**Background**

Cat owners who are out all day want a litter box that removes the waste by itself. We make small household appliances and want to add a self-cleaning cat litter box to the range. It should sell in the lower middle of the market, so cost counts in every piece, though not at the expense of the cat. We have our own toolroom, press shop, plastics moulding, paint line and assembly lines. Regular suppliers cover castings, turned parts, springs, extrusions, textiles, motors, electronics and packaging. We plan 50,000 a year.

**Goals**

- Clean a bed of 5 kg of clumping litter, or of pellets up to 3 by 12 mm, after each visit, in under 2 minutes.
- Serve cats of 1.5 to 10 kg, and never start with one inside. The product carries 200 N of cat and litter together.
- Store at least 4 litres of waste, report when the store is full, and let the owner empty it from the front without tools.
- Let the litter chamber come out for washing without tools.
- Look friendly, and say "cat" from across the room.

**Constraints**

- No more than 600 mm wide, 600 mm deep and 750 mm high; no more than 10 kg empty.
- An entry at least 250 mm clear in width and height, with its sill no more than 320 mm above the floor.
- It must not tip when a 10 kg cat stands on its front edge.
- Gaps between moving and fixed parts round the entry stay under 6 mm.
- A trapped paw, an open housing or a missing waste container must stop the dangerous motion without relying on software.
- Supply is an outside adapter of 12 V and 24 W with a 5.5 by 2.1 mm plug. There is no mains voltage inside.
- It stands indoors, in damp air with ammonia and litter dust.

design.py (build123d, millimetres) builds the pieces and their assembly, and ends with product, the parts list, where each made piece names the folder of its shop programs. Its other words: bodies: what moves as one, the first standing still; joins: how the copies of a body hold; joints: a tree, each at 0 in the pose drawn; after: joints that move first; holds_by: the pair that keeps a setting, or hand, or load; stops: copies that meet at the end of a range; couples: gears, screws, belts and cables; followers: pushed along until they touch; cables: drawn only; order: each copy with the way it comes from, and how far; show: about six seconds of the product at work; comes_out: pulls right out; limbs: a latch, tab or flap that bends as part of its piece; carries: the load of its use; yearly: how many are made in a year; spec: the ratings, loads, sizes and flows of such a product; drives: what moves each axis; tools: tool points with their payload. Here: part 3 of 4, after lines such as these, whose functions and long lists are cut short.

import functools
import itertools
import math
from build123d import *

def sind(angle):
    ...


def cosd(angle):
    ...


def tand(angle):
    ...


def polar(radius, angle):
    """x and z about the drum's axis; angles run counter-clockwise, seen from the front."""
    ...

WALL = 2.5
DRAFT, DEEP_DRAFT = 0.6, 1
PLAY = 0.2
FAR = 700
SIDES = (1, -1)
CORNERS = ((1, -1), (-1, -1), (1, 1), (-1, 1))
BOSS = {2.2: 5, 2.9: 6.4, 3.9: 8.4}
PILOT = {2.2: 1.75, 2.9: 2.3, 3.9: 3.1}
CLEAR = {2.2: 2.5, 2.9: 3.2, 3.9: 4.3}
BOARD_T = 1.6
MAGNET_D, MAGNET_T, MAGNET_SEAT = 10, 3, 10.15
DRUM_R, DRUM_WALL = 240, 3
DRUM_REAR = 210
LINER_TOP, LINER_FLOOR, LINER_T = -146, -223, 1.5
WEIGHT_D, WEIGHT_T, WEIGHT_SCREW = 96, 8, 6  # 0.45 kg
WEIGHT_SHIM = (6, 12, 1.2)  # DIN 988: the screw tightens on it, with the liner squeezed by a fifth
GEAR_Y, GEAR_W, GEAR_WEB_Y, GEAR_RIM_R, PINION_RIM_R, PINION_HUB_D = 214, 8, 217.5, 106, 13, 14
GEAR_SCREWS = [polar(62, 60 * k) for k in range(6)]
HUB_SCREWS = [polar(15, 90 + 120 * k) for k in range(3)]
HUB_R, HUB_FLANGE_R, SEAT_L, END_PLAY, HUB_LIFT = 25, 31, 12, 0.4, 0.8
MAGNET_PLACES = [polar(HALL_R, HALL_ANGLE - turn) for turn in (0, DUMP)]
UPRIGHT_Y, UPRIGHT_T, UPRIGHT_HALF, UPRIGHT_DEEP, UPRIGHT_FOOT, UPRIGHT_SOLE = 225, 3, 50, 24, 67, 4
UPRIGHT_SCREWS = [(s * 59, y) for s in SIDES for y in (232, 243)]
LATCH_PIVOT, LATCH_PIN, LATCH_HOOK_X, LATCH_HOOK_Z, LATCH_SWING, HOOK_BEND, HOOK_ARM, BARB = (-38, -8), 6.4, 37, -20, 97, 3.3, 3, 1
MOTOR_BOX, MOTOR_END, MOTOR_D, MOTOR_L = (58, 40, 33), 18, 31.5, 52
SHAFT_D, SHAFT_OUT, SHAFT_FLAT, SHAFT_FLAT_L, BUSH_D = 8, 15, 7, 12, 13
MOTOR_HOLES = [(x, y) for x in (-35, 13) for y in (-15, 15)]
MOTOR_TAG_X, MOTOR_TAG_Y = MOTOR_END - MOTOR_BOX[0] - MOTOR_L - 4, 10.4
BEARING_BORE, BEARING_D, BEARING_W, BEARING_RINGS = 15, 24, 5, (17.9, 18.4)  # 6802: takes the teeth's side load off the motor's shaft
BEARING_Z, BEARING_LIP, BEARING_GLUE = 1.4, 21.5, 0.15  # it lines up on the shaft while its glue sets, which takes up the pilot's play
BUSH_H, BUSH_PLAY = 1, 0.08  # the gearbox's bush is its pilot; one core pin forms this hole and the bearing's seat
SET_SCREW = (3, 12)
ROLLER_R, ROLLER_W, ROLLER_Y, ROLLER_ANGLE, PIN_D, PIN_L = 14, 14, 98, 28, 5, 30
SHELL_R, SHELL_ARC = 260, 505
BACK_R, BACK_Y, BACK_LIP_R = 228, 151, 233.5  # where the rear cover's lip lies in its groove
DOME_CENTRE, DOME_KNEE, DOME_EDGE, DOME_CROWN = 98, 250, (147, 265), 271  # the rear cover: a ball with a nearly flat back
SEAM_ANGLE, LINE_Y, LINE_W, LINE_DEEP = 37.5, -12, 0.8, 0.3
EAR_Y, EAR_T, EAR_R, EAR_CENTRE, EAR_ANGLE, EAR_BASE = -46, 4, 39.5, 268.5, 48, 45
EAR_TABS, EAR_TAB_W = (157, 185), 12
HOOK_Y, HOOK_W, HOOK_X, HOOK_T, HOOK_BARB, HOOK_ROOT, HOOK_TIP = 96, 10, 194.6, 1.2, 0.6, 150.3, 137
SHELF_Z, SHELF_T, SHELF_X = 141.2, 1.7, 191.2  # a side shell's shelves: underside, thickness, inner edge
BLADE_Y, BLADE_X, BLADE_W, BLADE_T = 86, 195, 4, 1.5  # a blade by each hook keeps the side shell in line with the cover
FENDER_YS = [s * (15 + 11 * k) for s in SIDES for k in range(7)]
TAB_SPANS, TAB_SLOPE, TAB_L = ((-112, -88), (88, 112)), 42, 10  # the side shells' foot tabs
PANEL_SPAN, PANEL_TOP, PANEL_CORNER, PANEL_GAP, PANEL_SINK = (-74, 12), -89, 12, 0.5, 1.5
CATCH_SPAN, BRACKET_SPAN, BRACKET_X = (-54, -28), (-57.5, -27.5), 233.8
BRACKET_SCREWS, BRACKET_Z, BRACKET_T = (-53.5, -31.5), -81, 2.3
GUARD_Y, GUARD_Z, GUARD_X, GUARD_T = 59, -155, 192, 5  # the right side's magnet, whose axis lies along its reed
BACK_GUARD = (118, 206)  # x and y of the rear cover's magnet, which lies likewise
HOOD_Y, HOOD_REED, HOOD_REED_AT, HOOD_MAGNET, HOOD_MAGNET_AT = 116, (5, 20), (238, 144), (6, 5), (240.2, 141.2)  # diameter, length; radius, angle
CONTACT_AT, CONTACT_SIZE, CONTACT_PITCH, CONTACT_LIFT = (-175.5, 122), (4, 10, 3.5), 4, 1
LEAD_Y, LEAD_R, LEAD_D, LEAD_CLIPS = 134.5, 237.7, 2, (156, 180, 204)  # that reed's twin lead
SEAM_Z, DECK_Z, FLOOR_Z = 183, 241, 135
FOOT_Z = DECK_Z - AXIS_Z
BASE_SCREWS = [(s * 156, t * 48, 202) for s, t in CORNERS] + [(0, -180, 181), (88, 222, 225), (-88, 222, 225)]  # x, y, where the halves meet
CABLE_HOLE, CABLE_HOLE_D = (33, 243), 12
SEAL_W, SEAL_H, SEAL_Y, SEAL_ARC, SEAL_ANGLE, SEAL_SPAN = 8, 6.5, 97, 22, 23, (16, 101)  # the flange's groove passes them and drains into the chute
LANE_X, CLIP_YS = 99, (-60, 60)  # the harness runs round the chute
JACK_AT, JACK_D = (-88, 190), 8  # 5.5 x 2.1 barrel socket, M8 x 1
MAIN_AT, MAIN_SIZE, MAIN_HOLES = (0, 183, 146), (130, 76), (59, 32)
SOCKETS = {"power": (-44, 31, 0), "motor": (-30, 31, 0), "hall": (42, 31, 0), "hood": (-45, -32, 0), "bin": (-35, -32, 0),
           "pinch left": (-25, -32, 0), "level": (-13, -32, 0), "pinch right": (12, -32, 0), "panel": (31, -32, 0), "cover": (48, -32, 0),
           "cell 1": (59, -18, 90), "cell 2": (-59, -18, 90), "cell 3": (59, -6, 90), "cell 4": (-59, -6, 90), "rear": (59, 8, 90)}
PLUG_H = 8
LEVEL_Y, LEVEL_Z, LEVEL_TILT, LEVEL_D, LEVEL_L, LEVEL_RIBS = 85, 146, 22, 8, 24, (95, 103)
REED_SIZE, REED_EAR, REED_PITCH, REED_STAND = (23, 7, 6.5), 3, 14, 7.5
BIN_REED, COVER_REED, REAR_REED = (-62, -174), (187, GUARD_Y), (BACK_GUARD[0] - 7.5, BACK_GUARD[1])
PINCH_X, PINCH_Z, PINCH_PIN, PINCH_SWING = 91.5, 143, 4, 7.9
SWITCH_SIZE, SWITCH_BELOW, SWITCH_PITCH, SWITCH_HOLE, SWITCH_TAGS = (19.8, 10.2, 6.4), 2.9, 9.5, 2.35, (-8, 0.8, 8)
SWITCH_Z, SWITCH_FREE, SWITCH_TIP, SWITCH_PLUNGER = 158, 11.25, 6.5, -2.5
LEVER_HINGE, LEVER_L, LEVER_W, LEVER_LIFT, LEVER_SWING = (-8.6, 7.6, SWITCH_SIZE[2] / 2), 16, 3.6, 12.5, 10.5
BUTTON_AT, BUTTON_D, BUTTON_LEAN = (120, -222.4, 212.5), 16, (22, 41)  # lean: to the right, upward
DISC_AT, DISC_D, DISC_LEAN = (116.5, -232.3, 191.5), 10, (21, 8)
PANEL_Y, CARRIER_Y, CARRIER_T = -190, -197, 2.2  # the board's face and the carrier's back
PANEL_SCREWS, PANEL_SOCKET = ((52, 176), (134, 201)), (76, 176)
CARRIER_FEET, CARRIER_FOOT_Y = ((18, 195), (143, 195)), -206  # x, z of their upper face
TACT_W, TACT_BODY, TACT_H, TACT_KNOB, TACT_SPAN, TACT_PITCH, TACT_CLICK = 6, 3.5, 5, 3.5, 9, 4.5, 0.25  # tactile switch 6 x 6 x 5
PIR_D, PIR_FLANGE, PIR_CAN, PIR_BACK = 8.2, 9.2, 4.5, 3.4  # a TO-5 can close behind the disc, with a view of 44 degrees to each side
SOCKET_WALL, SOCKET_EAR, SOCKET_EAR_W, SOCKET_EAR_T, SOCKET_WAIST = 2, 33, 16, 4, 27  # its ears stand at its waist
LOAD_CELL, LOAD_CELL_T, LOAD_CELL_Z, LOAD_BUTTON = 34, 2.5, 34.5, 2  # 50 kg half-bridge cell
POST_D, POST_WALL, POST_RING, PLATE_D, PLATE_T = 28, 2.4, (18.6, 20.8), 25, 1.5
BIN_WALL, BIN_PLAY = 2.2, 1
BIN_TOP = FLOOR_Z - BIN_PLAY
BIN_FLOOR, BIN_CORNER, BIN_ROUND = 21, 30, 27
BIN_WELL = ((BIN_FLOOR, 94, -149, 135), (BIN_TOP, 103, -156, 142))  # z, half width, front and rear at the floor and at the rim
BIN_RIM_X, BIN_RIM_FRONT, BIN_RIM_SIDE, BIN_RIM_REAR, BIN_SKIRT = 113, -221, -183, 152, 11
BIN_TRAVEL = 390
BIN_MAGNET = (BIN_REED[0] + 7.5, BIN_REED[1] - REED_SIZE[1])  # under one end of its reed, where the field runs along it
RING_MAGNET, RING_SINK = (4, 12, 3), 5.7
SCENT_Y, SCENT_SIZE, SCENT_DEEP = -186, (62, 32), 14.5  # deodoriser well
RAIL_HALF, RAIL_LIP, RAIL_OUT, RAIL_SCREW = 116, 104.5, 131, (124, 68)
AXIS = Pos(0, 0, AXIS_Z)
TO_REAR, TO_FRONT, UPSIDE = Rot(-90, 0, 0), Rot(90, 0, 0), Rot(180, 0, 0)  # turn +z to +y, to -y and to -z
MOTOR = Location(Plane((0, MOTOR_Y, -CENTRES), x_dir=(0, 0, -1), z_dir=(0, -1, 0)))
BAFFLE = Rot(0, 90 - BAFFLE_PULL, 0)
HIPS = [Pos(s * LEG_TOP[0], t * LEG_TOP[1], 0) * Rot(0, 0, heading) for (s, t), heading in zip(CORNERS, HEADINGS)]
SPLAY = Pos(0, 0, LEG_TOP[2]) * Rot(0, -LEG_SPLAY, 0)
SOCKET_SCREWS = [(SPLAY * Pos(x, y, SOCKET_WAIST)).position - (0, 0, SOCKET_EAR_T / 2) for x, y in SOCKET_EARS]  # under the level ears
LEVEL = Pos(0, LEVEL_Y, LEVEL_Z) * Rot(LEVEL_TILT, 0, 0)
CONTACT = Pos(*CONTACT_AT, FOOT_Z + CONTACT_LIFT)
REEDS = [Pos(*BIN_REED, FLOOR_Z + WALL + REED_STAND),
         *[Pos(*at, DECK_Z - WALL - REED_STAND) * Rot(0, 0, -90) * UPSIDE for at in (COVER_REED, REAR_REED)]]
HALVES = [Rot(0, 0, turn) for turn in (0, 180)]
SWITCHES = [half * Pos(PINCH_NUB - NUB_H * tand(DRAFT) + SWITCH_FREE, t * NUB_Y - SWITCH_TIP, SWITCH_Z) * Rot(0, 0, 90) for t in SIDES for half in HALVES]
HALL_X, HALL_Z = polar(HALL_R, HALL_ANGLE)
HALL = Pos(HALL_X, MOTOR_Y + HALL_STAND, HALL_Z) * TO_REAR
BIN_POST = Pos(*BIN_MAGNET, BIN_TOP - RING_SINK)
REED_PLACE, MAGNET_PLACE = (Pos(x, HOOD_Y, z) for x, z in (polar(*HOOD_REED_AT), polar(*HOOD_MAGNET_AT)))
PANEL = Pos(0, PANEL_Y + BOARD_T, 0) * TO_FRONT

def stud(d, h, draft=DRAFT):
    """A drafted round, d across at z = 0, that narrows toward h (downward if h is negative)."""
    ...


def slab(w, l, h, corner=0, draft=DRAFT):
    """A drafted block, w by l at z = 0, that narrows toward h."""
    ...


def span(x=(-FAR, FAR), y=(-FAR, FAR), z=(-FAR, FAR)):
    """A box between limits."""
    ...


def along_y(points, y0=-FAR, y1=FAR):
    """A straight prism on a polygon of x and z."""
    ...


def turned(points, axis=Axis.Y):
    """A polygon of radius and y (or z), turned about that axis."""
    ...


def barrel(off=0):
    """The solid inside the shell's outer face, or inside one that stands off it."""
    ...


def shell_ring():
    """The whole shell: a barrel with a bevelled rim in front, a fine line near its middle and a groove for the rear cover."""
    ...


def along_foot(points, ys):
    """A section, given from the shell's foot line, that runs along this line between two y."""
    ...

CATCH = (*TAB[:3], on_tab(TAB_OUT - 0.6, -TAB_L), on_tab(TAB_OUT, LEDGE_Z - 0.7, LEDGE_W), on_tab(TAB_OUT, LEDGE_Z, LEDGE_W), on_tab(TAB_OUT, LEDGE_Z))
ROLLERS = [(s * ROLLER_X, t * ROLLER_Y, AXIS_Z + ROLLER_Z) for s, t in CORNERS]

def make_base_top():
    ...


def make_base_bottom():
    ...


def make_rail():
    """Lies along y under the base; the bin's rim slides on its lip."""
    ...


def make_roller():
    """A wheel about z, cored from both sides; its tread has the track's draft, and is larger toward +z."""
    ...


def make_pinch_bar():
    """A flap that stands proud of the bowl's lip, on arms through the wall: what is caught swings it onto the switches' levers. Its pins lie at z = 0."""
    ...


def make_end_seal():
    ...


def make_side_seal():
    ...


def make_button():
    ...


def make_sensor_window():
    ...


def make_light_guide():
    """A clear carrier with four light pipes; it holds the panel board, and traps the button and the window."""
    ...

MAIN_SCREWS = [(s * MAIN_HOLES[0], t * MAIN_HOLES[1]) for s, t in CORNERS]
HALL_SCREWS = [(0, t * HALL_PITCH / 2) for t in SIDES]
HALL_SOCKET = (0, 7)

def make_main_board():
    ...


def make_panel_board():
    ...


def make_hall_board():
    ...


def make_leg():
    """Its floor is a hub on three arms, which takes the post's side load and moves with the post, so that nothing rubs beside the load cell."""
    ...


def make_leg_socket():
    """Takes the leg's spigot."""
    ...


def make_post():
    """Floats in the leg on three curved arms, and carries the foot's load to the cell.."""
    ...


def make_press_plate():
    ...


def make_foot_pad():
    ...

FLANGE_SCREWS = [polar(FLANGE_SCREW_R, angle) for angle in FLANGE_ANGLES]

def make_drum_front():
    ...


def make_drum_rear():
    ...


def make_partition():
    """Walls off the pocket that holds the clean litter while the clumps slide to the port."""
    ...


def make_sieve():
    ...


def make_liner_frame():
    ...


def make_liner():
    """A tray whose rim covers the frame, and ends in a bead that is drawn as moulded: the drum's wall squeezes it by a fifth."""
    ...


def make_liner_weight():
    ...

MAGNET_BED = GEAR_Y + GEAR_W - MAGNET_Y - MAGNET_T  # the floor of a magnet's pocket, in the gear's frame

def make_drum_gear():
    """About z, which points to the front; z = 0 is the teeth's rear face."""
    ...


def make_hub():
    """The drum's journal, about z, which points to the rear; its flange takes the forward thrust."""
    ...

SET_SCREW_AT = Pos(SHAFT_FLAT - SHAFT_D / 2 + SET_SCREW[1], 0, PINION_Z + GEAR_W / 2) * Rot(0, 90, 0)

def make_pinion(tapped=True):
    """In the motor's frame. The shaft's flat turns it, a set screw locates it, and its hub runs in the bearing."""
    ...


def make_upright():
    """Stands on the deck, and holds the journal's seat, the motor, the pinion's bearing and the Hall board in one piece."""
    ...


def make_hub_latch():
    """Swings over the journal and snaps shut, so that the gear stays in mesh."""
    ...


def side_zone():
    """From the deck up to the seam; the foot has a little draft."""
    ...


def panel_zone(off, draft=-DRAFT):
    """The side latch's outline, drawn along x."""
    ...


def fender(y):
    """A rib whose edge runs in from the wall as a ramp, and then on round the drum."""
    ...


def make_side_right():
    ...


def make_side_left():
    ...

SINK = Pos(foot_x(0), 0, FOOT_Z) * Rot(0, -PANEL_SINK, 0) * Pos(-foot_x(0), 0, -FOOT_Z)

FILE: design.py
def make_latch_right():
    """A springy panel: pressed in, its barb leaves the deck and the side shell pulls out."""
    outline, low = panel_zone(-PANEL_GAP - 0.7), PANEL_TOP - 3.2
    lean = 16 * tand(DRAFT)
    with BuildPart() as ribs:  # they carry the side shell's fenders on to the deck
        add([fender(y) for y in FENDER_YS if PANEL_SPAN[0] < y < PANEL_SPAN[1]])
        add(panel_zone(-PANEL_GAP - 2, DRAFT) + span((0, BRACKET_X - 1), BRACKET_SPAN, (low - 2, BRACKET_Z + 5)), mode=Mode.INTERSECT)
        add(SINK * barrel(-WALL / 2) & Pos(0, 0, 0.4) * side_zone(), mode=Mode.INTERSECT)
    with BuildPart() as latch:
        add(SINK * shell_ring() & outline & span((100, FAR), z=(FOOT_Z + 0.3, 0)))
        add(along_foot(CATCH, CATCH_SPAN))
        ledge = along_y([(BRACKET_X - BRACKET_T, low + lean), (BRACKET_X + 14, low), (BRACKET_X + 14, PANEL_TOP), (BRACKET_X - BRACKET_T, PANEL_TOP)], *BRACKET_SPAN)
        add(ledge & outline & SINK * barrel(-WALL / 2))  # a ledge that carries the bracket
        add(span((BRACKET_X - BRACKET_T, BRACKET_X), BRACKET_SPAN, (low + 1, BRACKET_Z + 5)))
        add(ribs.part)
        with Locations(*[Pos(BRACKET_X, y, BRACKET_Z) * Rot(0, -90, 0) for y in BRACKET_SCREWS]):
            add(stud(CLEAR[2.9], BRACKET_T), mode=Mode.SUBTRACT)
    return latch.part


def make_latch_left():
    with BuildPart() as latch:
        add(mirror(make_latch_right(), about=Plane.YZ, mode=Mode.PRIVATE))
    return latch.part


def ear_slots():
    return [Pos(s * x, EAR_Y + EAR_T / 2, 160) * slab(EAR_TAB_W - 0.6, EAR_T - 0.6, 70, 0, -0.5) for s in SIDES for x in EAR_TABS]


def hook_notches():
    """What leaves a hook's arm and the sloping back of its barb."""
    barb, neck = HOOK_X + PLAY + HOOK_BARB, SHELF_Z + PLAY / 2
    outline = [(HOOK_X, HOOK_ROOT), (HOOK_X, neck), (barb + 1, neck - barb - 1 + HOOK_X), (230, neck - 2.5), (230, HOOK_ROOT + 0.4)]
    return [along_y([(s * x, z) for x, z in outline], t * (HOOK_Y - HOOK_W / 2 - 1), t * (HOOK_Y + HOOK_W / 2 + 1)) for s, t in CORNERS]


def make_top_cover():
    sector = along_y([(0, 0), polar(500, SEAM_ANGLE), polar(500, 180 - SEAM_ANGLE)])
    barb = PLAY + HOOK_BARB
    with BuildPart() as hooks:
        for s, t in CORNERS:
            sections = [(HOOK_TIP, 0, -0.4), (SHELF_Z - 1.3, 0.03, barb), (HOOK_TIP + 30, 0.3, barb + 0.27)]
            add(Solid.make_loft([Wire.make_polygon([(s * x, t * HOOK_Y + way * (HOOK_W / 2 + grow), z) for x, way in (
                (HOOK_X - HOOK_T - grow, -1), (HOOK_X + out, -1), (HOOK_X + out, 1), (HOOK_X - HOOK_T - grow, 1))]) for z, grow, out in sections], ruled=True))
            add(Pos(s * (HOOK_X + 3), t * HOOK_Y, HOOK_ROOT) * slab(6, HOOK_W + 0.28, 10, 0, -DRAFT) & sector)
            with Locations((s * BLADE_X, t * BLADE_Y, SHELF_Z)):
                add([slab(BLADE_W, BLADE_T, 30, 0, -DRAFT), along_y([(-BLADE_W / 2, 0), (-1, -4), (1, -4), (BLADE_W / 2, 0)]) & slab(2 * BLADE_W, BLADE_T, -4)])
        add(hook_notches(), mode=Mode.SUBTRACT)
        with Locations(MAGNET_PLACE * Pos(0, 0, -2.5)):  # a pocket for the interlock's magnet
            add(slab(HOOD_MAGNET[0] + 3, HOOD_MAGNET[1] + 3, 20, 0, -DRAFT))
            add(slab(HOOD_MAGNET[0] + 0.2, HOOD_MAGNET[1] + 0.2, 20), mode=Mode.SUBTRACT)
        add(barrel(-WALL / 2), mode=Mode.INTERSECT)
    with BuildPart() as cover:
        add(shell_ring() & sector)
        add(hooks.part)
        add(ear_slots(), mode=Mode.SUBTRACT)
    return cover.part


def make_ear_right():
    centre, foot = Vector(*polar(EAR_CENTRE, EAR_ANGLE)), Vector(*polar(SHELL_R - 12, EAR_ANGLE))
    across = Vector(*polar(EAR_BASE, EAR_ANGLE + 90))
    with BuildPart() as ear:
        with BuildSketch(Plane.XZ.offset(-EAR_Y)):
            with BuildLine():
                crown = CenterArc(centre, EAR_R, EAR_ANGLE - 76, 152)
                Polyline(crown @ 1, foot + across, foot - across, crown @ 0)
            make_face()
        extrude(amount=-EAR_T)
        fillet(ear.faces().sort_by(Axis.Y)[-1].edges(), 2.4)
        add(barrel(), mode=Mode.SUBTRACT)
        for x in EAR_TABS:  # tabs
            tab = Pos(x, EAR_Y + 0.2, 190) * TO_REAR * slab(EAR_TAB_W - 0.6, 70, EAR_T - 0.8, 0, 1)
            add(tab & barrel(3) - barrel(-WALL - 3))
    return ear.part


def make_ear_left():
    with BuildPart() as ear:
        add(mirror(make_ear_right(), about=Plane.YZ, mode=Mode.PRIVATE))
    return ear.part


def dome(off=0):
    """The rear cover's solid body, or with off the room inside it.."""
    radius = math.hypot(BACK_R, BACK_Y + 1.6 - DOME_CENTRE)
    with BuildPart() as body:
        with BuildSketch() as section:
            with BuildLine():
                flank = ThreePointArc(*[(math.sqrt(radius ** 2 - (y - DOME_CENTRE) ** 2), y) for y in (BACK_Y + 1.6, DRUM_REAR, DOME_KNEE)])
                TangentArc(flank @ 1, DOME_EDGE, tangent=flank % 1)
                Polyline(DOME_EDGE, (20, DOME_CROWN), (-20, DOME_CROWN), (-20, BACK_Y - 20), (BACK_R + 1, BACK_Y - 20), flank @ 0)
            make_face()
            if off:
                offset(amount=off, kind=Kind.INTERSECTION)
            split(bisect_by=Plane.YZ)
        revolve(axis=Axis.Y)
    return body.part.moved(Rot(0, -90, 0))


def make_rear_cover():
    mouth = Pos(BACK_GUARD[0], BACK_GUARD[1] - GUARD_T / 2, GUARD_Z) * TO_REAR
    with BuildPart() as cover:
        add(dome())
        add(span(y=(0, BACK_Y - 1.6)), mode=Mode.SUBTRACT)
        add(Rot(0, -90, 0) * turned([(BACK_R - 1, BACK_Y - 1.6), (BACK_R + 0.5, BACK_Y - 1.6), (BACK_LIP_R, BACK_Y - 0.9),
                                     (BACK_LIP_R, BACK_Y + 0.9), (BACK_R - 1, BACK_Y + 1.7)]))
        add(dome(-WALL), mode=Mode.SUBTRACT)
        add(mouth * (stud(MAGNET_D + 3.2, 45, -DRAFT) - stud(MAGNET_SEAT, 45)) & dome(-WALL / 2))  # a tube for the magnet
        add(mouth * Pos(0, 0, GUARD_T) * slab(MAGNET_D + 1, 1.2, 40, 0, -DRAFT) & dome(-WALL / 2))  # it stands on this rib
        add(Pos(0, BACK_Y, FOOT_Z) * Rot(DRAFT, 0, 0) * span(z=(-FAR, 0)), mode=Mode.SUBTRACT)
    return cover.part


# ---------------------------------------------------------------- bin
def tub(off=0):
    """The bin's body, or with off the room inside it."""
    with BuildPart() as body:
        for z, half, front, rear in BIN_WELL:
            with BuildSketch(Plane.XY.offset(z + off)):
                with Locations((0, (front + rear) / 2)):
                    RectangleRounded(2 * (half - off), rear - front - 2 * off, BIN_CORNER - off)
        loft(ruled=True)
        fillet(body.faces().sort_by(Axis.Z)[0].edges(), BIN_ROUND - off)
    return body.part


def bin_rim(off, z):
    """The rim's outline, bowed at the front."""
    x, y = BIN_RIM_X + off, BIN_RIM_SIDE - off
    with BuildSketch(Plane.XY.offset(z)) as outline:
        with BuildLine():
            ThreePointArc((-x, y), (0, BIN_RIM_FRONT - off), (x, y))
            Polyline((x, y), (x, BIN_RIM_REAR + off), (-x, BIN_RIM_REAR + off), (-x, y))
        make_face()
        fillet(outline.vertices(), 26 + off)
    return outline.sketch


def scent_well(off=0):
    return Pos(0, SCENT_Y, BIN_TOP) * slab(SCENT_SIZE[0] + 2 * off, SCENT_SIZE[1] + 2 * off, -SCENT_DEEP + BIN_WALL - off, 8 + off, 3)


def make_bin():
    under = BIN_TOP - BIN_WALL
    with BuildPart() as skirt:  # the grip
        loft([bin_rim(0, under), bin_rim(-0.2, BIN_TOP - BIN_SKIRT)], ruled=True)
        loft([bin_rim(-BIN_WALL - 0.2, under), bin_rim(-BIN_WALL, BIN_TOP - BIN_SKIRT)], ruled=True, mode=Mode.SUBTRACT)
        add(Pos(0, -RAIL_HALF - 30, under) * Rot(3, 0, 0) * span(y=(0, FAR)), mode=Mode.SUBTRACT)
    with BuildPart() as bin_:
        add(tub())
        loft([bin_rim(0, under), bin_rim(-0.1, BIN_TOP)], ruled=True)
        add(skirt.part)
        add(scent_well(BIN_WALL))
        add(scent_well(), mode=Mode.SUBTRACT)
        add(tub(BIN_WALL), mode=Mode.SUBTRACT)
        with Locations((*BIN_MAGNET, under)):  # a cup for the bin sensor's magnet
            add(stud(RING_MAGNET[1] + 4.6, -RING_SINK))
        with Locations(BIN_POST):
            add(stud(BOSS[2.9], -8.8))
            add([stud(RING_MAGNET[1] + 0.5, RING_SINK, -DRAFT), stud(PILOT[2.9], -7.3)], mode=Mode.SUBTRACT)
    return bin_.part


def make_scent_holder():
    """A slotted cage that stands in the bin's well, over a deodoriser pad.."""
    h = SCENT_DEEP - BIN_WALL - 0.2
    w, l = (size - 2 * (h + 0.2) * tand(3) - 0.4 for size in SCENT_SIZE)
    with BuildPart() as holder:
        add(slab(w, l, h, 7))
        add(slab(w - 3.2, l - 3.2, h - 1.6, 5.4), mode=Mode.SUBTRACT)
        with BuildSketch(Plane.XY.offset(h)):
            with GridLocations(0, 5.6, 1, 4):
                SlotOverall(w - 14, 2.8)
        extrude(amount=-2, mode=Mode.SUBTRACT)
    return holder.part


# ---------------------------------------------------------------- bought parts
def make_tapping(d, length):
    head, high = 1.9 * d, 0.83 * d
    with BuildPart() as screw:
        add(turned([(0, -length), (0.1 * d, -length), (d / 2, 0.8 * d - length), (d / 2, 0), (head / 2, 0), (head / 2, 0.58 * high), (0.33 * head, high), (0, high)], Axis.Z))
        with Locations((0, 0, high)):
            for turn in (0, 90):
                Box(0.95 * d, 0.22 * d, d, rotation=(0, 0, turn), mode=Mode.SUBTRACT)
    return screw.part


def make_button_screw(d, length, head, high, key):
    with BuildPart() as screw:
        add(turned([(0, -length), (0.39 * d, -length), (d / 2, 0.11 * d - length), (d / 2, 0), (head / 2, 0),
                    (head / 2, 0.15 * high), (0.45 * head, 0.4 * high), (0.21 * head, high), (0, high)], Axis.Z))
        with BuildSketch(Plane.XY.offset(high)):
            RegularPolygon(key / 2, 6, major_radius=False)
        extrude(amount=-0.6 * high, mode=Mode.SUBTRACT)
    return screw.part


def make_set_screw(d, length):
    with BuildPart() as screw:
        add(turned([(0, -length), (0.38 * d, -length), (d / 2, 0.12 * d - length), (d / 2, 0), (0, 0)], Axis.Z))
        with BuildSketch():
            RegularPolygon(d / 4, 6, major_radius=False)
        extrude(amount=-1.5 * d, mode=Mode.SUBTRACT)
    return screw.part


def make_washer(bore, d, t):
    """A washer, a ring magnet or a bearing's ring."""
    with BuildPart() as washer:
        Cylinder(d / 2, t, align=(Align.CENTER, Align.CENTER, Align.MIN))
        Hole(bore / 2)
    return washer.part


def make_round(d, length, edge):
    """A dowel pin or a disc magnet."""
    with BuildPart() as piece:
        Cylinder(d / 2, length, align=(Align.CENTER, Align.CENTER, Align.MIN))
        chamfer(piece.edges().filter_by(GeomType.CIRCLE), edge)
    return piece.part


def make_jack():
    with BuildPart() as jack:
        add(turned([(0, -13), (3.25, -13), (3.25, -8), (4, -8), (4, 0), (5, 0), (5, 2), (2.9, 2), (2.9, -7), (1, -7), (1, 1), (0, 1)], Axis.Z))
    return jack.part


def make_jack_nut():
    with BuildPart() as nut:
        with BuildSketch():
            RegularPolygon(6.5, 6, major_radius=False)
            Circle(JACK_D / 2, mode=Mode.SUBTRACT)
        extrude(amount=4)
    return nut.part


def make_gearbox():
    length, width, high = MOTOR_BOX
    with BuildPart() as gearbox:
        with Locations((MOTOR_END - length / 2, 0, -high / 2)):
            Box(length, width, high)
        fillet(gearbox.edges().filter_by(Axis.Z), 3)
        add(turned([(0, 0), (BUSH_D / 2, 0), (BUSH_D / 2, BUSH_H - 0.3), (BUSH_D / 2 - 0.3, BUSH_H), (0, BUSH_H)], Axis.Z))
        Hole(SHAFT_D / 2 + 0.05)
        with Locations(*MOTOR_HOLES):
            Cylinder(2, 12, mode=Mode.SUBTRACT)
    return gearbox.part


def make_motor_can():
    with BuildPart() as motor:
        with Locations(Pos(MOTOR_END - MOTOR_BOX[0], 0, -MOTOR_BOX[2] / 2) * Rot(0, -90, 0)):
            Cylinder(MOTOR_D / 2, MOTOR_L, align=(Align.CENTER, Align.CENTER, Align.MIN))
            fillet(motor.faces().sort_by(Axis.X)[0].edges(), 1.5)
            Cylinder(MOTOR_D / 5, MOTOR_L + 2.4, align=(Align.CENTER, Align.CENTER, Align.MIN))
    return motor.part


def make_motor_tags():
    with BuildPart() as tags:
        with Locations(*[(MOTOR_TAG_X, t * MOTOR_TAG_Y, -MOTOR_BOX[2] / 2) for t in SIDES]):
            Box(8, 0.5, 2.8)
            Cylinder(0.6, 3, rotation=(90, 0, 0), mode=Mode.SUBTRACT)
    return tags.part


def make_motor_shaft():
    with BuildPart() as shaft:
        with Locations((0, 0, (SHAFT_OUT - MOTOR_BOX[2]) / 2)):
            Cylinder(SHAFT_D / 2, SHAFT_OUT + MOTOR_BOX[2])
        chamfer(shaft.edges().filter_by(GeomType.CIRCLE), 0.4)
        with Locations((SHAFT_FLAT, 0, SHAFT_OUT - SHAFT_FLAT_L / 2)):
            Box(SHAFT_D, SHAFT_D, SHAFT_FLAT_L, mode=Mode.SUBTRACT)
    return shaft.part


def make_load_cell():
    with BuildPart() as cell:
        with BuildSketch():
            RectangleRounded(LOAD_CELL, LOAD_CELL, 6)
            RectangleRounded(LOAD_CELL - 9, LOAD_CELL - 9, 4, mode=Mode.SUBTRACT)
            RectangleRounded(LOAD_CELL - 13, LOAD_CELL - 13, 3)
            with Locations((LOAD_CELL / 2 - 6, 0)):
                Rectangle(6, 9)
        extrude(amount=LOAD_CELL_T)
        add(turned([(0, -LOAD_BUTTON), (1.5, -LOAD_BUTTON), (3.5, 0), (0, 0)], Axis.Z))
        with Locations((0, 0, LOAD_CELL_T)):  # the gauge under its sealant
            Box(12, 8, 2)
    return cell.part


def make_reed_sensor():
    length, width, high = REED_SIZE
    with BuildPart() as sensor:
        with Locations((0, 0, REED_EAR / 2)):
            Box(length, width + 1, REED_EAR)
        with Locations((0, -width - 0.5, REED_EAR - high / 2)):
            Box(length, width, high)
        with Locations(*[(s * REED_PITCH / 2, 0) for s in SIDES]):
            Hole(CLEAR[2.9] / 2)
    return sensor.part


def make_level_sensor():
    """Looks along -y."""
    with BuildPart() as sensor:
        add(turned([(0, 0), (LEVEL_D / 2 - 0.5, 0), (LEVEL_D / 2, 0.5), (LEVEL_D / 2, LEVEL_L - 1), (LEVEL_D / 2 - 1.5, LEVEL_L), (0, LEVEL_L)]))
    return sensor.part


def make_presence_sensor():
    """A can on a narrow board, on a stacking header; it stands on z = 0."""
    face = PANEL_Y - DISC_AT[1] - PIR_BACK
    can, header = face - PIR_CAN, 20
    with BuildPart() as sensor:
        add(turned([(0, can), (PIR_FLANGE / 2, can), (PIR_FLANGE / 2, can + 0.4), (PIR_D / 2, can + 0.4), (PIR_D / 2, face - 0.4), (PIR_D / 2 - 0.4, face), (0, face)], Axis.Z))
        Box(7.6, 2.5, header, align=(Align.CENTER, Align.CENTER, Align.MIN))
        with Locations((0, 0, header)):
            Box(8, 1.2, can - header, align=(Align.CENTER, Align.CENTER, Align.MIN))
    return sensor.part


def make_contact_pins():
    """Two spring pins in a flanged block, pressed down by 1 to their working height at z = 0."""
    deep, length, _ = CONTACT_SIZE
    with BuildPart() as block:
        with Locations((0, 0, -CONTACT_LIFT)):
            Box(deep, length, WALL, align=(Align.CENTER, Align.CENTER, Align.MAX))
            with Locations((0, 0, -WALL)):
                Box(deep + 3, length + 3, 1.2, align=(Align.CENTER, Align.CENTER, Align.MAX))
        with Locations(*[(0, t * CONTACT_PITCH / 2) for t in SIDES]):
            add(turned([(0, -7), (0.75, -7), (0.75, -0.4), (0.35, 0), (0, 0)], Axis.Z))
    return block.part


def make_contact_pads():
    """A block with two flat pads in its underside, at z = 0."""
    with BuildPart() as block:
        Box(*CONTACT_SIZE, align=(Align.CENTER, Align.CENTER, Align.MIN))
        chamfer(block.edges().filter_by(Axis.Z), 0.4)
    return block.part


def make_switch_case():
    length, high, thick = SWITCH_SIZE
    top = high - SWITCH_BELOW
    with BuildPart() as case:
        with Locations((0, top - high / 2, thick / 2)):
            Box(length, high, thick)
        chamfer(case.edges().filter_by(Axis.Z), 0.4)
        with Locations(*[(s * SWITCH_PITCH / 2, 0) for s in SIDES]):
            Hole(SWITCH_HOLE / 2)
        with Locations((SWITCH_PLUNGER, top - 1.4, thick / 2)):
            Box(2.9, 2.8, 2.1, mode=Mode.SUBTRACT)
        with Locations(LEVER_HINGE):
            Cylinder(0.65, LEVER_W + 0.2, mode=Mode.SUBTRACT)
    return case.part


def make_switch_lever():
    x, y, z = LEVER_HINGE
    foot, under = SWITCH_SIZE[1] - SWITCH_BELOW - 1, y + (SWITCH_PLUNGER - x) * tand(LEVER_LIFT) - 0.1
    with BuildPart() as lever:
        with Locations(Pos(*LEVER_HINGE) * Rot(0, 0, LEVER_LIFT)):
            Cylinder(0.6, LEVER_W)
            with Locations((LEVER_L / 2, 0, 0)):
                Box(LEVER_L, 0.3, LEVER_W)
        with Locations(Pos(SWITCH_PLUNGER, (foot + under) / 2, z) * TO_FRONT):  # plunger
            Cylinder(1, under - foot)
    return lever.part


def make_switch_tags():
    with BuildPart() as tags:
        with Locations(*[(x, -SWITCH_BELOW - 3.2, SWITCH_SIZE[2] / 2) for x in SWITCH_TAGS]):
            Box(0.5, 6.4, 3.2)
            with Locations(Pos(0, -1, 0) * Rot(0, 90, 0)):
                Cylinder(0.8, 2, mode=Mode.SUBTRACT)
    return tags.part


def make_tact_switch():
    with BuildPart() as body:
        Box(TACT_W, TACT_W, TACT_BODY, align=(Align.CENTER, Align.CENTER, Align.MIN))
        with Locations(*[(0, t * TACT_PITCH / 2, 0.15) for t in SIDES]):  # terminals
            Box(TACT_SPAN, 0.7, 0.3)
        with Locations((0, 0, TACT_BODY)):
            Cylinder(TACT_KNOB / 2 + 0.1, 2.6, mode=Mode.SUBTRACT)
    return body.part


def make_tact_knob():
    with BuildPart() as knob:
        with Locations((0, 0, TACT_H)):
            Cylinder(TACT_KNOB / 2, TACT_H - TACT_BODY + 0.8, align=(Align.CENTER, Align.CENTER, Align.MAX))
        chamfer(knob.faces().sort_by(Axis.Z)[-1].edges(), 0.15)
    return knob.part


# ---------------------------------------------------------------- where the small parts sit
LEGS = [hip * SPLAY for hip in HIPS]
GEAR = AXIS * Pos(0, GEAR_Y + GEAR_W, 0) * TO_FRONT
GEAR_BACK = GEAR_Y + GEAR_W - GEAR_WEB_Y - WALL  # the web's rear face, in the gear's frame
HUB = AXIS * Pos(0, GEAR_WEB_Y + WALL, 0) * TO_REAR
LATCH_POST = AXIS * Pos(LATCH_PIVOT[0], UPRIGHT_Y + SEAT_L + PLAY, LATCH_PIVOT[1]) * TO_REAR
LINER_MIDDLE = AXIS * Pos(0, 0, LINER_FLOOR)
TACT = PANEL * Pos(BUTTON_AT[0], BUTTON_AT[2], BOARD_T)
SMALL_WASHER, LARGE_WASHER = (3.2, 9, 0.8), (6.4, 18, 1.6)  # ISO 7093, M3 and M6

if __name__ == "__main__":
    leg, socket, post, pad, plate, cell = make_leg(), make_leg_socket(), make_post(), make_foot_pad(), make_press_plate(), make_load_cell()
    roller, pin = make_roller(), make_round(PIN_D, PIN_L, 0.5)
    magnet, guard = (make_round(MAGNET_D, t, 0.2) for t in (MAGNET_T, GUARD_T))
    rail, bar, reed = make_rail(), make_pinch_bar(), make_reed_sensor()
    switch, lever, tags = make_switch_case(), make_switch_lever(), make_switch_tags()
    end_seal, side_seal = make_end_seal(), make_side_seal()
    big, long, usual, thin = (make_tapping(*size) for size in ((3.9, 13), (2.9, 13), (2.9, 9.5), (2.2, 13)))
    motor_screw = make_button_screw(4, 8, 7.6, 2.2, 2.5)
    assembly = Compound(children=[
        Location() * make_base_bottom(),  # Base bottom-1
        Location() * make_base_top(),  # Base top-1
        *[Pos(x, y, z - WALL) * UPSIDE * big for x, y, z in BASE_SCREWS],  # Base screw
        *[place * socket for place in LEGS],  # Leg socket
        *[hip * Pos(x, y, z + SOCKET_EAR_T) * big for hip in HIPS for x, y, z in SOCKET_SCREWS],  # Socket screw
        *[place * Pos(0, 0, LOAD_CELL_Z) * cell for place in LEGS],  # Load cell
        *[place * leg for place in LEGS],  # Leg
        *[place * post for place in LEGS],  # Post
        *[place * Pos(0, 0, LOAD_CELL_Z - LOAD_BUTTON - PLATE_T) * plate for place in LEGS],  # Press plate
        *[place * pad for place in LEGS],  # Foot pad
        *[half * Pos(0, 0, FLOOR_Z) * rail for half in HALVES],  # Rail
        *[Pos(s * RAIL_SCREW[0], t * RAIL_SCREW[1], FLOOR_Z - WALL) * UPSIDE * usual for s, t in CORNERS],  # Rail screw
        *[Pos(x, y, z) * (TO_REAR if y > 0 else TO_FRONT) * roller for x, y, z in ROLLERS],  # Roller
        *[Pos(x, y - PIN_L / 2, z) * TO_REAR * pin for x, y, z in ROLLERS],  # Roller pin
        *[AXIS * half * end_seal for half in HALVES],  # End seal
        *[AXIS * half * Rot(0, s * SEAL_ANGLE, 0) * side_seal for half in HALVES for s in SIDES],  # Side seal
        *[half * Pos(0, 0, PINCH_Z) * bar for half in HALVES],  # Pinch bar
        *[place * switch for place in SWITCHES],  # Pinch switch
        *[place * lever for place in SWITCHES],  # Switch lever
        *[place * tags for place in SWITCHES],  # Switch tags
        *[place * Pos(-SWITCH_PITCH / 2, 0, SWITCH_SIZE[2]) * thin for place in SWITCHES],  # Switch screw
        LEVEL * make_level_sensor(),  # Level sensor-1
        AXIS * CONTACT * make_contact_pins(),  # Contact pins-1
        *[place * reed for place in REEDS],  # Reed sensor
        *[place * Pos(-REED_PITCH / 2, 0, REED_EAR) * usual for place in REEDS],  # Reed screw
        Pos(*MAIN_AT) * make_main_board(),  # Main board-1
        *[Pos(*MAIN_AT) * Pos(x, y, BOARD_T) * usual for x, y in MAIN_SCREWS],  # Main board screw
        Pos(*JACK_AT, FLOOR_Z) * UPSIDE * make_jack(),  # Power socket-1
        Pos(*JACK_AT, FLOOR_Z + WALL) * make_jack_nut(),  # Socket nut-1
        Pos(*BUTTON_AT) * make_button(),  # Button-1
        Pos(*DISC_AT) * make_sensor_window(),  # Sensor window-1
        Location() * make_light_guide(),  # Light guide-1
        *[Pos(x, CARRIER_FOOT_Y, z - WALL) * UPSIDE * usual for x, z in CARRIER_FEET],  # Guide screw
        PANEL * make_panel_board(),  # Panel board-1
        PANEL * Pos(DISC_AT[0], DISC_AT[2], BOARD_T) * make_presence_sensor(),  # Presence sensor-1
        TACT * make_tact_switch(),  # Tact switch-1
        TACT * make_tact_knob(),  # Tact knob-1
        *[PANEL * Pos(*at) * UPSIDE * usual for at in PANEL_SCREWS],  # Panel screw
        AXIS * make_upright(),  # Upright-1
        *[Pos(x, y, DECK_Z + UPRIGHT_SOLE + 0.12 - (y - UPRIGHT_Y - 1) * tand(DRAFT)) * big for x, y in UPRIGHT_SCREWS],  # Upright screw
        AXIS * MOTOR * make_gearbox(),  # Gearbox-1
        AXIS * MOTOR * make_motor_can(),  # Motor-1
        AXIS * MOTOR * make_motor_tags(),  # Motor tags-1
        AXIS * MOTOR * make_motor_shaft(),  # Motor shaft-1
        *[AXIS * MOTOR * Pos(x, y, UPRIGHT_T) * motor_screw for x, y in MOTOR_HOLES],  # Motor screw
        AXIS * MOTOR * Pos(0, 0, BEARING_Z) * make_washer(BEARING_RINGS[1], BEARING_D, BEARING_W),  # Bearing outer-1
        AXIS * MOTOR * Pos(0, 0, BEARING_Z) * make_washer(BEARING_BORE, BEARING_RINGS[0], BEARING_W),  # Bearing inner-1
        AXIS * MOTOR * make_pinion(),  # Pinion-1
        AXIS * MOTOR * SET_SCREW_AT * make_set_screw(*SET_SCREW),  # Set screw-1
        AXIS * HALL * make_hall_board(),  # Hall board-1
        *[AXIS * HALL * Pos(x, y, BOARD_T) * usual for x, y in HALL_SCREWS],  # Hall screw
        AXIS * make_hub_latch(),  # Hub latch-1
        LATCH_POST * make_washer(*SMALL_WASHER),  # Latch washer-1
        LATCH_POST * Pos(0, 0, SMALL_WASHER[2]) * usual,  # Pivot screw-1
        AXIS * make_drum_rear(),  # Drum rear-1
        AXIS * make_drum_front(),  # Drum front-1
        *[AXIS * Pos(x, DRUM_WALL, z) * TO_REAR * usual for x, z in FLANGE_SCREWS],  # Flange screw
        AXIS * BAFFLE * make_partition(),  # Partition-1
        AXIS * make_sieve(),  # Sieve-1
        AXIS * make_liner_frame(),  # Liner frame-1
        AXIS * make_liner(),  # Liner-1
        LINER_MIDDLE * Pos(0, 0, -WEIGHT_T) * make_liner_weight(),  # Liner weight-1
        LINER_MIDDLE * make_washer(*WEIGHT_SHIM),  # Weight shim-1
        LINER_MIDDLE * Pos(0, 0, WEIGHT_SHIM[2]) * make_washer(*LARGE_WASHER),  # Weight washer-1
        LINER_MIDDLE * Pos(0, 0, WEIGHT_SHIM[2] + LARGE_WASHER[2]) * make_button_screw(WEIGHT_SCREW, 10, 10.5, 3.3, 4),  # Weight screw-1
        GEAR * make_drum_gear(),  # Drum gear-1
        *[GEAR * Pos(x, y, GEAR_BACK) * UPSIDE * usual for x, y in GEAR_SCREWS],  # Gear screw
        *[GEAR * Pos(x, y, MAGNET_BED) * magnet for x, y in MAGNET_PLACES],  # Position magnet
        HUB * make_hub(),  # Hub-1
        *[HUB * Pos(x, -z, WALL) * long for x, z in HUB_SCREWS],  # Hub screw
        AXIS * make_rear_cover(),  # Rear cover-1
        AXIS * make_side_right(),  # Right side-1
        AXIS * make_side_left(),  # Left side-1
        AXIS * make_latch_right(),  # Right latch-1
        AXIS * make_latch_left(),  # Left latch-1

        *[AXIS * Pos(s * (BRACKET_X - BRACKET_T), y, BRACKET_Z) * Rot(0, -90 * s, 0) * usual for s in SIDES for y in BRACKET_SCREWS],  # Latch screw
        *[AXIS * Pos(x, y - GUARD_T / 2, GUARD_Z) * TO_REAR * guard for x, y in ((GUARD_X, GUARD_Y), BACK_GUARD)],  # Cover magnet
        AXIS * CONTACT * make_contact_pads(),  # Contact pads-1
        AXIS * REED_PLACE * Pos(0, -HOOD_REED[1] / 2, 0) * TO_REAR * make_round(*HOOD_REED, 0.4),  # Hood reed-1
        AXIS * make_top_cover(),  # Top cover-1
        AXIS * MAGNET_PLACE * Pos(0, -HOOD_MAGNET[1] / 2, 0) * TO_REAR * make_round(*HOOD_MAGNET, 0.2),  # Hood magnet-1
        AXIS * make_ear_right(),  # Right ear-1
        AXIS * make_ear_left(),  # Left ear-1
        Location() * make_bin(),  # Bin-1
        BIN_POST * make_washer(*RING_MAGNET),  # Bin magnet-1
        BIN_POST * Pos(0, 0, RING_MAGNET[2]) * usual,  # Magnet screw-1
        Pos(0, SCENT_Y, BIN_TOP - SCENT_DEEP + BIN_WALL) * make_scent_holder(),  # Scent holder-1
    ])


# ---------------------------------------------------------------- product
def copies(name, count):
    return [f"{name}-{k + 1}" for k in range(count)]


def made(name, material, finish):
    return {name: {"folder": name.lower().replace(" ", "_"), "material": material, "finish": finish}}


def point(place, *at):
    return list((place * Pos(*at)).position)


def way(place):
    return list(Plane(place).z_dir)


def put(names, direction=None, travel=40, **more):
    step = {"put": [names] if isinstance(names, str) else names, **more}
    return {**step, "from": list(direction), "travel": travel} if direction else step


def group(name, *steps):
    return {"group": name, "steps": list(steps)}


BLACK, WHITE, STAINLESS = "#242424 plastic", "white plastic", {"material": "stainless steel 304", "finish": "stainless steel"}
UP, DOWN, FRONT, REAR = (0, 0, 1), (0, 0, -1), (0, -1, 0), (0, 1, 0)
GEAR_MOTOR = "worm gear motor 12 V 10 rpm, 3.5 N m, 58 x 40, shaft 8 mm"
MICROSWITCH, TACT_SWITCH = "subminiature microswitch with lever, 20 x 10, 5 A, solder", "tactile switch 6 x 6 x 5, surface mount, 1.6 N"
TWO, FOUR = range(1, 3), range(1, 5)

pieces = {}
for name in ("Base bottom", "Base top", "Leg", "Rail", "Right side", "Left side", "Right latch", "Left latch", "Top cover", "Rear cover", "Right ear", "Left ear",
             "Leg socket", "Upright", "Hub latch"):
    pieces |= made(name, "ABS", BLACK)
for name in ("Drum rear", "Drum front", "Partition", "Sieve", "Liner frame", "Bin", "Scent holder", "Pinch bar"):
    pieces |= made(name, "PP", BLACK)
for name in ("Roller", "Post", "Drum gear", "Hub"):
    pieces |= made(name, "acetal (POM)", WHITE)
for name in ("Main board", "Panel board", "Hall board"):
    pieces |= made(name, "FR4", "green plastic")
for name, material, finish in (("Pinion", "zinc", "zinc alloy"), ("Liner", "TPE", "black rubber"), ("Foot pad", "rubber", "black rubber"),
                               ("Light guide", "PC", WHITE), ("Button", "PC", BLACK), ("Sensor window", "HDPE", "#101012 plastic"),
                               ("Press plate", "stainless steel 304", "stainless steel"), ("Liner weight", "mild steel S235", "zinc steel")):
    pieces |= made(name, material, finish)
# The screws are stainless, since drum, bin and shell are washed. Those with a machine thread have a locking patch.
for size, names in (("TAPPING 3.9x13 A2", ("Base screw", "Socket screw", "Upright screw")), ("TAPPING 2.9x13 A2", ("Hub screw",)),
                    ("TAPPING 2.9x9.5 A2", ("Rail screw", "Reed screw", "Main board screw", "Guide screw", "Panel screw", "Pivot screw",
                                            "Flange screw", "Gear screw", "Latch screw", "Magnet screw", "Hall screw")),
                    ("TAPPING 2.2x13 A2", ("Switch screw",)), ("ISO7380 M4x8 A2", ("Motor screw",)), ("ISO7380 M6x10 A2", ("Weight screw",)),
                    ("ISO4026 M3x12 A2", ("Set screw",)), ("ISO2338 5x30 A2", ("Roller pin",)), ("BEARING 6802", ("Bearing outer", "Bearing inner")),
                    ("MAGNET 10x3", ("Position magnet",)), ("MAGNET 10x5", ("Cover magnet",)), ("MAGNET 6x5", ("Hood magnet",)),
                    ("JACK 5.5x2.1", ("Power socket",)), ("ISO4035 M8x1", ("Socket nut",))):
    pieces |= {name: {"bought": size, **(STAINLESS if size.endswith("A2") else {})} for name in names}
pieces |= {
    "Gearbox": {"bought": GEAR_MOTOR, "material": "zinc alloy", "finish": "zinc alloy", "grams": 230,
                "threads": [{"male": False, "d": 4, "pitch": 0.7, "from": [x, y, 0], "to": [x, y, -6]} for x, y in MOTOR_HOLES]},
    "Motor": {"bought": GEAR_MOTOR, "material": "nickel steel", "finish": "nickel", "grams": 160},
    "Motor tags": {"bought": GEAR_MOTOR, "material": "brass", "finish": "brass", "grams": 0.22},
    "Motor shaft": {"bought": GEAR_MOTOR, "material": "steel", "finish": "steel", "grams": 18.7},
    "Load cell": {"bought": "half-bridge load cell 50 kg, 34 x 34, three wires", "material": "steel", "finish": "zinc steel", "grams": 18},
    "Pinch switch": {"bought": MICROSWITCH, "material": "pbt", "finish": "black plastic", "grams": 1.3},
    "Switch lever": {"bought": MICROSWITCH, "material": "stainless steel 301", "finish": "stainless steel", "grams": 0.15},
    "Switch tags": {"bought": MICROSWITCH, "material": "brass", "finish": "silver-plated", "grams": 0.28},
    "Tact switch": {"bought": TACT_SWITCH, "material": "pa6", "finish": "black plastic", "grams": 0.25},
    "Tact knob": {"bought": TACT_SWITCH, "material": "pom", "finish": "grey plastic", "grams": 0.034},
    "Level sensor": {"bought": "diffuse infrared proximity sensor 3.3 V 15 mA, barrel 8 x 24, reach 110, sealed", "material": "pbt", "finish": "black plastic", "grams": 2},
    "Presence sensor": {"bought": "passive infrared module AM312, 3.3 V, on a stacking header", "material": "pbt", "finish": "nickel", "grams": 1.5},
    "Hood reed": {"bought": "cylindrical reed sensor 5 x 20, normally open, 10 to 15 AT, 0.5 A", "material": "pbt", "finish": "black plastic", "grams": 0.7},
    "Contact pins": {"bought": "spring contact block, two gold-plated pins at 4, 1 A", "material": "pbt", "finish": "black plastic", "grams": 0.4},
    "Contact pads": {"bought": "contact block, two gold-plated pads at 4, 1 A", "material": "pbt", "finish": "black plastic", "grams": 0.25},
    "Reed sensor": {"bought": "flange-mount reed sensor 23 x 14, normally open, 10 to 15 AT, 0.5 A", "material": "pbt", "finish": "black plastic", "grams": 3},
    "End seal": {"bought": "self-adhesive pile strip 8 x 6.5, 182 long", "material": "felt", "finish": "grey felt", "grams": 2},
    "Side seal": {"bought": "self-adhesive pile strip 8 x 6.5, 85 long", "material": "felt", "finish": "grey felt", "grams": 0.95},
    "Bin magnet": {"bought": "ring magnet 12 x 4 x 3, magnetised along, neodymium", "material": "neodymium magnet", "finish": "nickel", "grams": 2.26},
    "Latch washer": {"bought": "large or penny washer ISO7093 M3, 9 x 0.8, zinc steel", "material": "mild steel", "finish": "zinc steel", "grams": 0.35},
    "Weight washer": {"bought": "large washer ISO7093 M6, 18 x 1.6, stainless", **STAINLESS, "grams": 2.8},
    "Weight shim": {"bought": "support ring DIN988 6 x 12 x 1.2, stainless", **STAINLESS, "grams": 0.8},
}

order = [
    put("Base bottom-1"),
    *[step for k, place in zip(FOUR, LEGS) for step in (
        group(f"socket {k}", put(f"Leg socket-{k}"), put(f"Load cell-{k}", way(place * UPSIDE), 60)), put(f"@socket {k}", UP, 100))],
    put(copies("Socket screw", 12), UP),
    put("Main board-1", UP, 90), put(copies("Main board screw", 4), UP),
    put("Power socket-1", DOWN), put("Socket nut-1", UP),
    put(["Level sensor-1", "Reed sensor-1"], UP, 90),
    *[put([f"Pinch switch-{k}", f"Switch lever-{k}", f"Switch tags-{k}"], UP, 90) for k in FOUR],
    put(["Reed screw-1", *copies("Switch screw", 4)], UP),
    put(copies("Pinch bar", 2), UP, 70),
    *[step for k in FOUR for step in (group(f"roller {k}", put(f"Roller-{k}"), put(f"Roller pin-{k}", REAR)), put(f"@roller {k}", UP, 70))],
    group("deck",
          put("Base top-1"),
          put(copies("End seal", 2), UP, 90), put(copies("Side seal", 4), UP, 90),
          put(["Reed sensor-2", "Reed sensor-3", "Contact pins-1"], DOWN, 90), put(["Reed screw-2", "Reed screw-3"], DOWN),
          put("Button-1", path=[[0, 14, 0], [0, 0, -90]]),
          group("board", put("Panel board-1"), put(["Tact switch-1", "Tact knob-1"], FRONT), put("Presence sensor-1", FRONT)),
          group("panel", put("Light guide-1"), put("@board", REAR, 60), put(copies("Panel screw", 2), REAR), put("Sensor window-1", FRONT, 60)),
          put("@panel", path=[[0, 7, 0], [0, 0, -90]]), put(copies("Guide screw", 2), DOWN),
          group("drive",
                put("Upright-1"),
                put("Hall board-1", REAR), put(copies("Hall screw", 2), REAR),
                put(["Gearbox-1", "Motor-1", "Motor tags-1", "Motor shaft-1"], REAR, 60), put(copies("Motor screw", 4), FRONT),
                put(["Bearing outer-1", "Bearing inner-1"], FRONT), put("Pinion-1", FRONT), put("Set screw-1", DOWN)),
          put("@drive", UP, 60), put(copies("Upright screw", 4), UP)),
    # the deck's six leads are plugged in while it hangs at this height, open all round; each has a loop that gives so much
    put("@deck", UP, 110), put(copies("Base screw", len(BASE_SCREWS)), DOWN, 110),
    put(copies("Rail", 2), DOWN), put(copies("Rail screw", 4), DOWN),
    *[step for k, place in zip(FOUR, LEGS) for step in (
        group(f"leg {k}", put(f"Leg-{k}"), put(f"Post-{k}", way(place), 180), put(f"Foot pad-{k}", way(place * UPSIDE)), put(f"Press plate-{k}", way(place))),
        put(f"@leg {k}", way(place * UPSIDE), 60))],
    group("drum",
          put("Drum rear-1"),
          group("floor", put("Liner frame-1"), put("Liner-1", UP, 100), put("Liner weight-1", DOWN),
                *[put(f"Weight {name}-1", UP, 100) for name in ("shim", "washer", "screw")]),
          put("@floor", FRONT, 230), put("Partition-1", FRONT, 230), put("Sieve-1", FRONT, 230),
          put("Drum front-1", FRONT, 230), put(copies("Flange screw", len(FLANGE_SCREWS)), REAR),
          group("gear", put("Drum gear-1"), put(copies("Position magnet", 2), FRONT)), put("@gear", REAR), put(copies("Gear screw", 6), REAR),
          put("Hub-1", REAR), put(copies("Hub screw", 3), REAR)),
    put("@drum", UP, 280),
    put("Hub latch-1", REAR, turn={"at": point(LATCH_POST), "axis": list(FRONT), "angle": LATCH_SWING}),
    put("Latch washer-1", REAR), put("Pivot screw-1", REAR),
    group("rear", put("Rear cover-1"), put("Cover magnet-2", FRONT)),
    put("@rear", REAR, 130),
    group("right", put("Right side-1"), put("Right latch-1", path=[[-30, 0, 0]]), put(copies("Latch screw", 4)[:2], (-1, 0, 0)), put("Cover magnet-1", (-1, 0, 0))),
    put("@right", (cosd(TAB_SLOPE), 0, sind(TAB_SLOPE)), 150),
    group("left", put("Left side-1"), put("Left latch-1", path=[[30, 0, 0]]), put(copies("Latch screw", 4)[2:], (1, 0, 0)),
          put(["Hood reed-1", "Contact pads-1"], (1, 0, 0))),
    put("@left", (-cosd(TAB_SLOPE), 0, sind(TAB_SLOPE)), 150),
    group("top", put("Top cover-1"), put(["Right ear-1", "Left ear-1"], UP, 60), put("Hood magnet-1", DOWN)),
    put("@top", UP, 130),
    group("bin", put("Bin-1"), put("Bin magnet-1", UP), put("Magnet screw-1", UP), put("Scent holder-1", UP)),
    put("@bin", FRONT, BIN_TRAVEL),
]


def cable(d, finish, *corners):
    """A lead on the base that runs from corner to corner, with bends of three and a half diameters."""
    corners = [Vector(*corner) for corner in corners]
    ways = [(b - a).normalized() for a, b in zip(corners, corners[1:])]
    through = [(corners[0], ways[0])]
    for corner, before, after in zip(corners[1:], ways, ways[1:]):
        reach = 3.5 * d * tand(before.get_angle(after) / 2)
        through += [(corner - before * reach, before), (corner + after * reach, after)]
    return {"d": d, "finish": finish, "through": [["base", list(at), list(heading)] for at, heading in through + [(corners[-1], ways[-1])]]}


def plug(name, z, pin=0):
    """The last two corners of a lead, which drops from height z into its socket on the main board."""
    x, y, _ = SOCKETS[name]
    return [(MAIN_AT[0] + x + pin, MAIN_AT[1] + y, height) for height in (z, MAIN_AT[2] + BOARD_T + PLUG_H)]


def cell_lead(k):
    """The first two corners of a load cell's lead."""
    return [point(LEGS[k - 1], 0, 0, LOAD_CELL_Z + LOAD_CELL_T + up) for up in (2, 14)]


def switch_core(side, k):
    """The way from a pinch bar's switches to the rear of the chute: k is 0 for the rear switch, 1 for the front one."""
    pair = 2 * k if side > 0 else 2 - 2 * k
    x, y, z = point(SWITCHES[pair + (side < 0)], SWITCH_TAGS[2 - pair], -8.5, SWITCH_SIZE[2] - 1.6)
    high = z + 5 + 1.8 * k
    past = [(x, 30, high)] if k else []  # straight on under the flange's groove
    return [(x, y, z), (x, y, high), *past, (side * (LANE_X + 5), 70, high), (side * (LANE_X + 5), 126 + 2 * k, high)]


def hood_core(side):
    """The way of one core of the twin lead, from the top cover's reed down the left side to a contact pad."""
    y = LEAD_Y + side * LEAD_D / 4
    return [*[point(AXIS * REED_PLACE, 0.6 * side, along, 0) for along in (HOOD_REED[1] / 2, y - HOOD_Y)],
            *[point(AXIS, x, y, z) for x, z in (polar(LEAD_R, angle) for angle in range(LEAD_CLIPS[0], 215, 8))],
            *[point(AXIS * CONTACT, 0.6 * side, along, CONTACT_SIZE[2] / 2) for along in (y - CONTACT_AT[1], CONTACT_SIZE[1] / 2)]]


# Supply rails
#   12 V, 2 A from the plug-in adapter, through the barrel socket, a 1.5 A polyfuse and a series diode: H-bridge and buck converter.
#   3.3 V, 0.6 A from the buck converter: ESP32, HX711 and its bridge, Hall sensor, level sensor, gates, panel.
# Who reaches what
#   Motor (limited to 1 A, which is 15 N m at the drum): DRV8870 H-bridge, socket "motor", two cores of 0.5 mm2 up the upright.
#   Home and dump magnets: Hall board, socket "hall", three cores.
#   Four load cells, wired as one bridge: HX711, sockets "cell 1" to "cell 4", three cores each.
#   Panel (four lights, lit button, passive infrared presence sensor): ESP32, socket "panel", nine cores.
#   Bin-full sensor: ESP32, socket "level", three cores.
# What stops the motor without the ESP32, by gates before the H-bridge; a broken or unplugged lead stops it too
#   Right side's reed, socket "cover", in series with the left side's contacts and the top cover's reed, socket "hood",
#   and with the rear cover's reed, socket "rear".
#   Bin reed, socket "bin".
#   Button: it clears a flip-flop, which only a fresh pulse from the ESP32 sets again.
#   Pinch switches (break contacts, two in series on each bar), sockets "pinch left" and "pinch right": each pair stops the turn toward it,
#   so the drum can back off.
RED, DARK, GREY = "red plastic", "black plastic", "grey plastic"
TAGS = [point(AXIS * MOTOR, MOTOR_TAG_X - 4, t * MOTOR_TAG_Y, -MOTOR_BOX[2] / 2) for t in SIDES]
TAG_Y, TAG_Z = TAGS[0][1:]
HALL_PLUG = point(AXIS * HALL, *HALL_SOCKET, BOARD_T + PLUG_H)
HALL_WAY = [HALL_PLUG, (HALL_X, 252, HALL_PLUG[2]), (*CABLE_HOLE, DECK_Z + 20)]
HALL_LOOP = [(*CABLE_HOLE, 166), (-28, CABLE_HOLE[1], 166), (-28, 228, 176)]
MOTOR_LOOP = [(-CABLE_HOLE[0], TAG_Y, 214), (22, TAG_Y, 214), (22, TAG_Y, 194), (-66, TAG_Y, 194)]
cables = [
    *[cable(1.6, finish, *[(JACK_AT[0], JACK_AT[1] - 1.6 * s, z) for z in (FLOOR_Z + 13, 167 + s)], *plug("power", 167 + s, 1.25 * s))
      for s, finish in zip(SIDES, (DARK, RED))],
    *[cable(1.6, finish, tag, (tag[0], TAG_Y, TAG_Z + 9 + 2 * s), (-CABLE_HOLE[0] - 2 * s, TAG_Y, TAG_Z + 9 + 2 * s),
            *[(x - 2 * s, y + s, z - s) for x, y, z in MOTOR_LOOP], *plug("motor", 184, -1.25 * s))
      for tag, s, finish in zip(sorted(TAGS, reverse=True), SIDES, (RED, DARK))],
    *[cable(1.1, finish, *[(x + pin, y, z) for x, y, z in HALL_WAY], *[(x + pin, y + pin, z + pin) for x, y, z in HALL_LOOP], *plug("hall", 176 + pin, pin))
      for pin, finish in zip((-2, 0, 2), (RED, GREY, DARK))],
    *[cable(1.6, GREY, *cell_lead(k), (s * 96, -128, 176), (s * (LANE_X + 1.5), -100, 148), (s * (LANE_X + 1.5), 108, 148), (s * 90, 160, 168), *plug(f"cell {k}", 168))
      for k, s in zip((1, 2), SIDES)],
    *[cable(1.6, GREY, *cell_lead(k), *plug(f"cell {k}", 176)) for k in (3, 4)],
    cable(3.5, GREY, point(PANEL, *PANEL_SOCKET, -PLUG_H), (PANEL_SOCKET[0], -158, PANEL_SOCKET[1]), (22, -154, 160), (22, -118, 148), (LANE_X, -120, 140),
          (LANE_X, 124, 140), (72, 140, 160), (56, 144, 169), *plug("panel", 169)),
    cable(2, DARK, *[point(LEVEL, 0, LEVEL_L + more, 0) for more in (0, 10)], *plug("level", 168)),
    *[cable(LEAD_D / 2, finish, *hood_core(s)) for s, finish in zip(SIDES, (RED, DARK))],
    *[cable(LEAD_D / 2, finish, point(AXIS * CONTACT, 0, s * CONTACT_PITCH / 2, -7), (CONTACT_AT[0], CONTACT_AT[1] + s * CONTACT_PITCH / 2, 205 + s),
            (-125, 205, 205 + s), (-110, 150, 195 + s), *plug("hood", 174 + s, s)) for s, finish in zip(SIDES, (RED, DARK))],
    cable(2, DARK, point(REEDS[0], -REED_SIZE[0] / 2, -REED_SIZE[1], 0), *[(1 - LANE_X, y, z) for y, z in ((BIN_MAGNET[1], 145), (-105, 145), (-80, 140), (106, 140))],
          (-35, 119, 150), *plug("bin", 172)),
    cable(2, DARK, point(REEDS[1], -REED_SIZE[0] / 2, -REED_SIZE[1], 0), (COVER_REED[0] + REED_SIZE[1], 80, 231), (186, 80, 205), (165, 150, 205),
          (125, 205, 205), (110, 150, 195), *plug("cover", 174)),
    *[cable(1.2, finish, *switch_core(s, k), (s * 30, 134 + 2 * k, 169 + k), *plug(name, 169 + k, s * (2 * k - 1)))
      for s, name in zip(SIDES, ("pinch right", "pinch left")) for k, finish in enumerate((DARK, RED))],
    *[cable(1.2, GREY, *[point(SWITCHES[pair + k], SWITCH_TAGS[pair], -8.5, SWITCH_SIZE[2] - 1.6 + up) for pair, up in ((0, 0), (0, 5), (2, 5), (2, 0))])
      for k in (0, 1)],  # from one switch of a bar to the other
    cable(2, DARK, point(REEDS[2], -REED_SIZE[0] / 2, -REED_SIZE[1], 0), *[(REAR_REED[0] + REED_SIZE[1], 226, z) for z in (231, 200)], *plug("rear", 185)),
]

product = {
    "name": "Self-cleaning cat litter box",
    "yearly": 50000,
    "pieces": pieces,
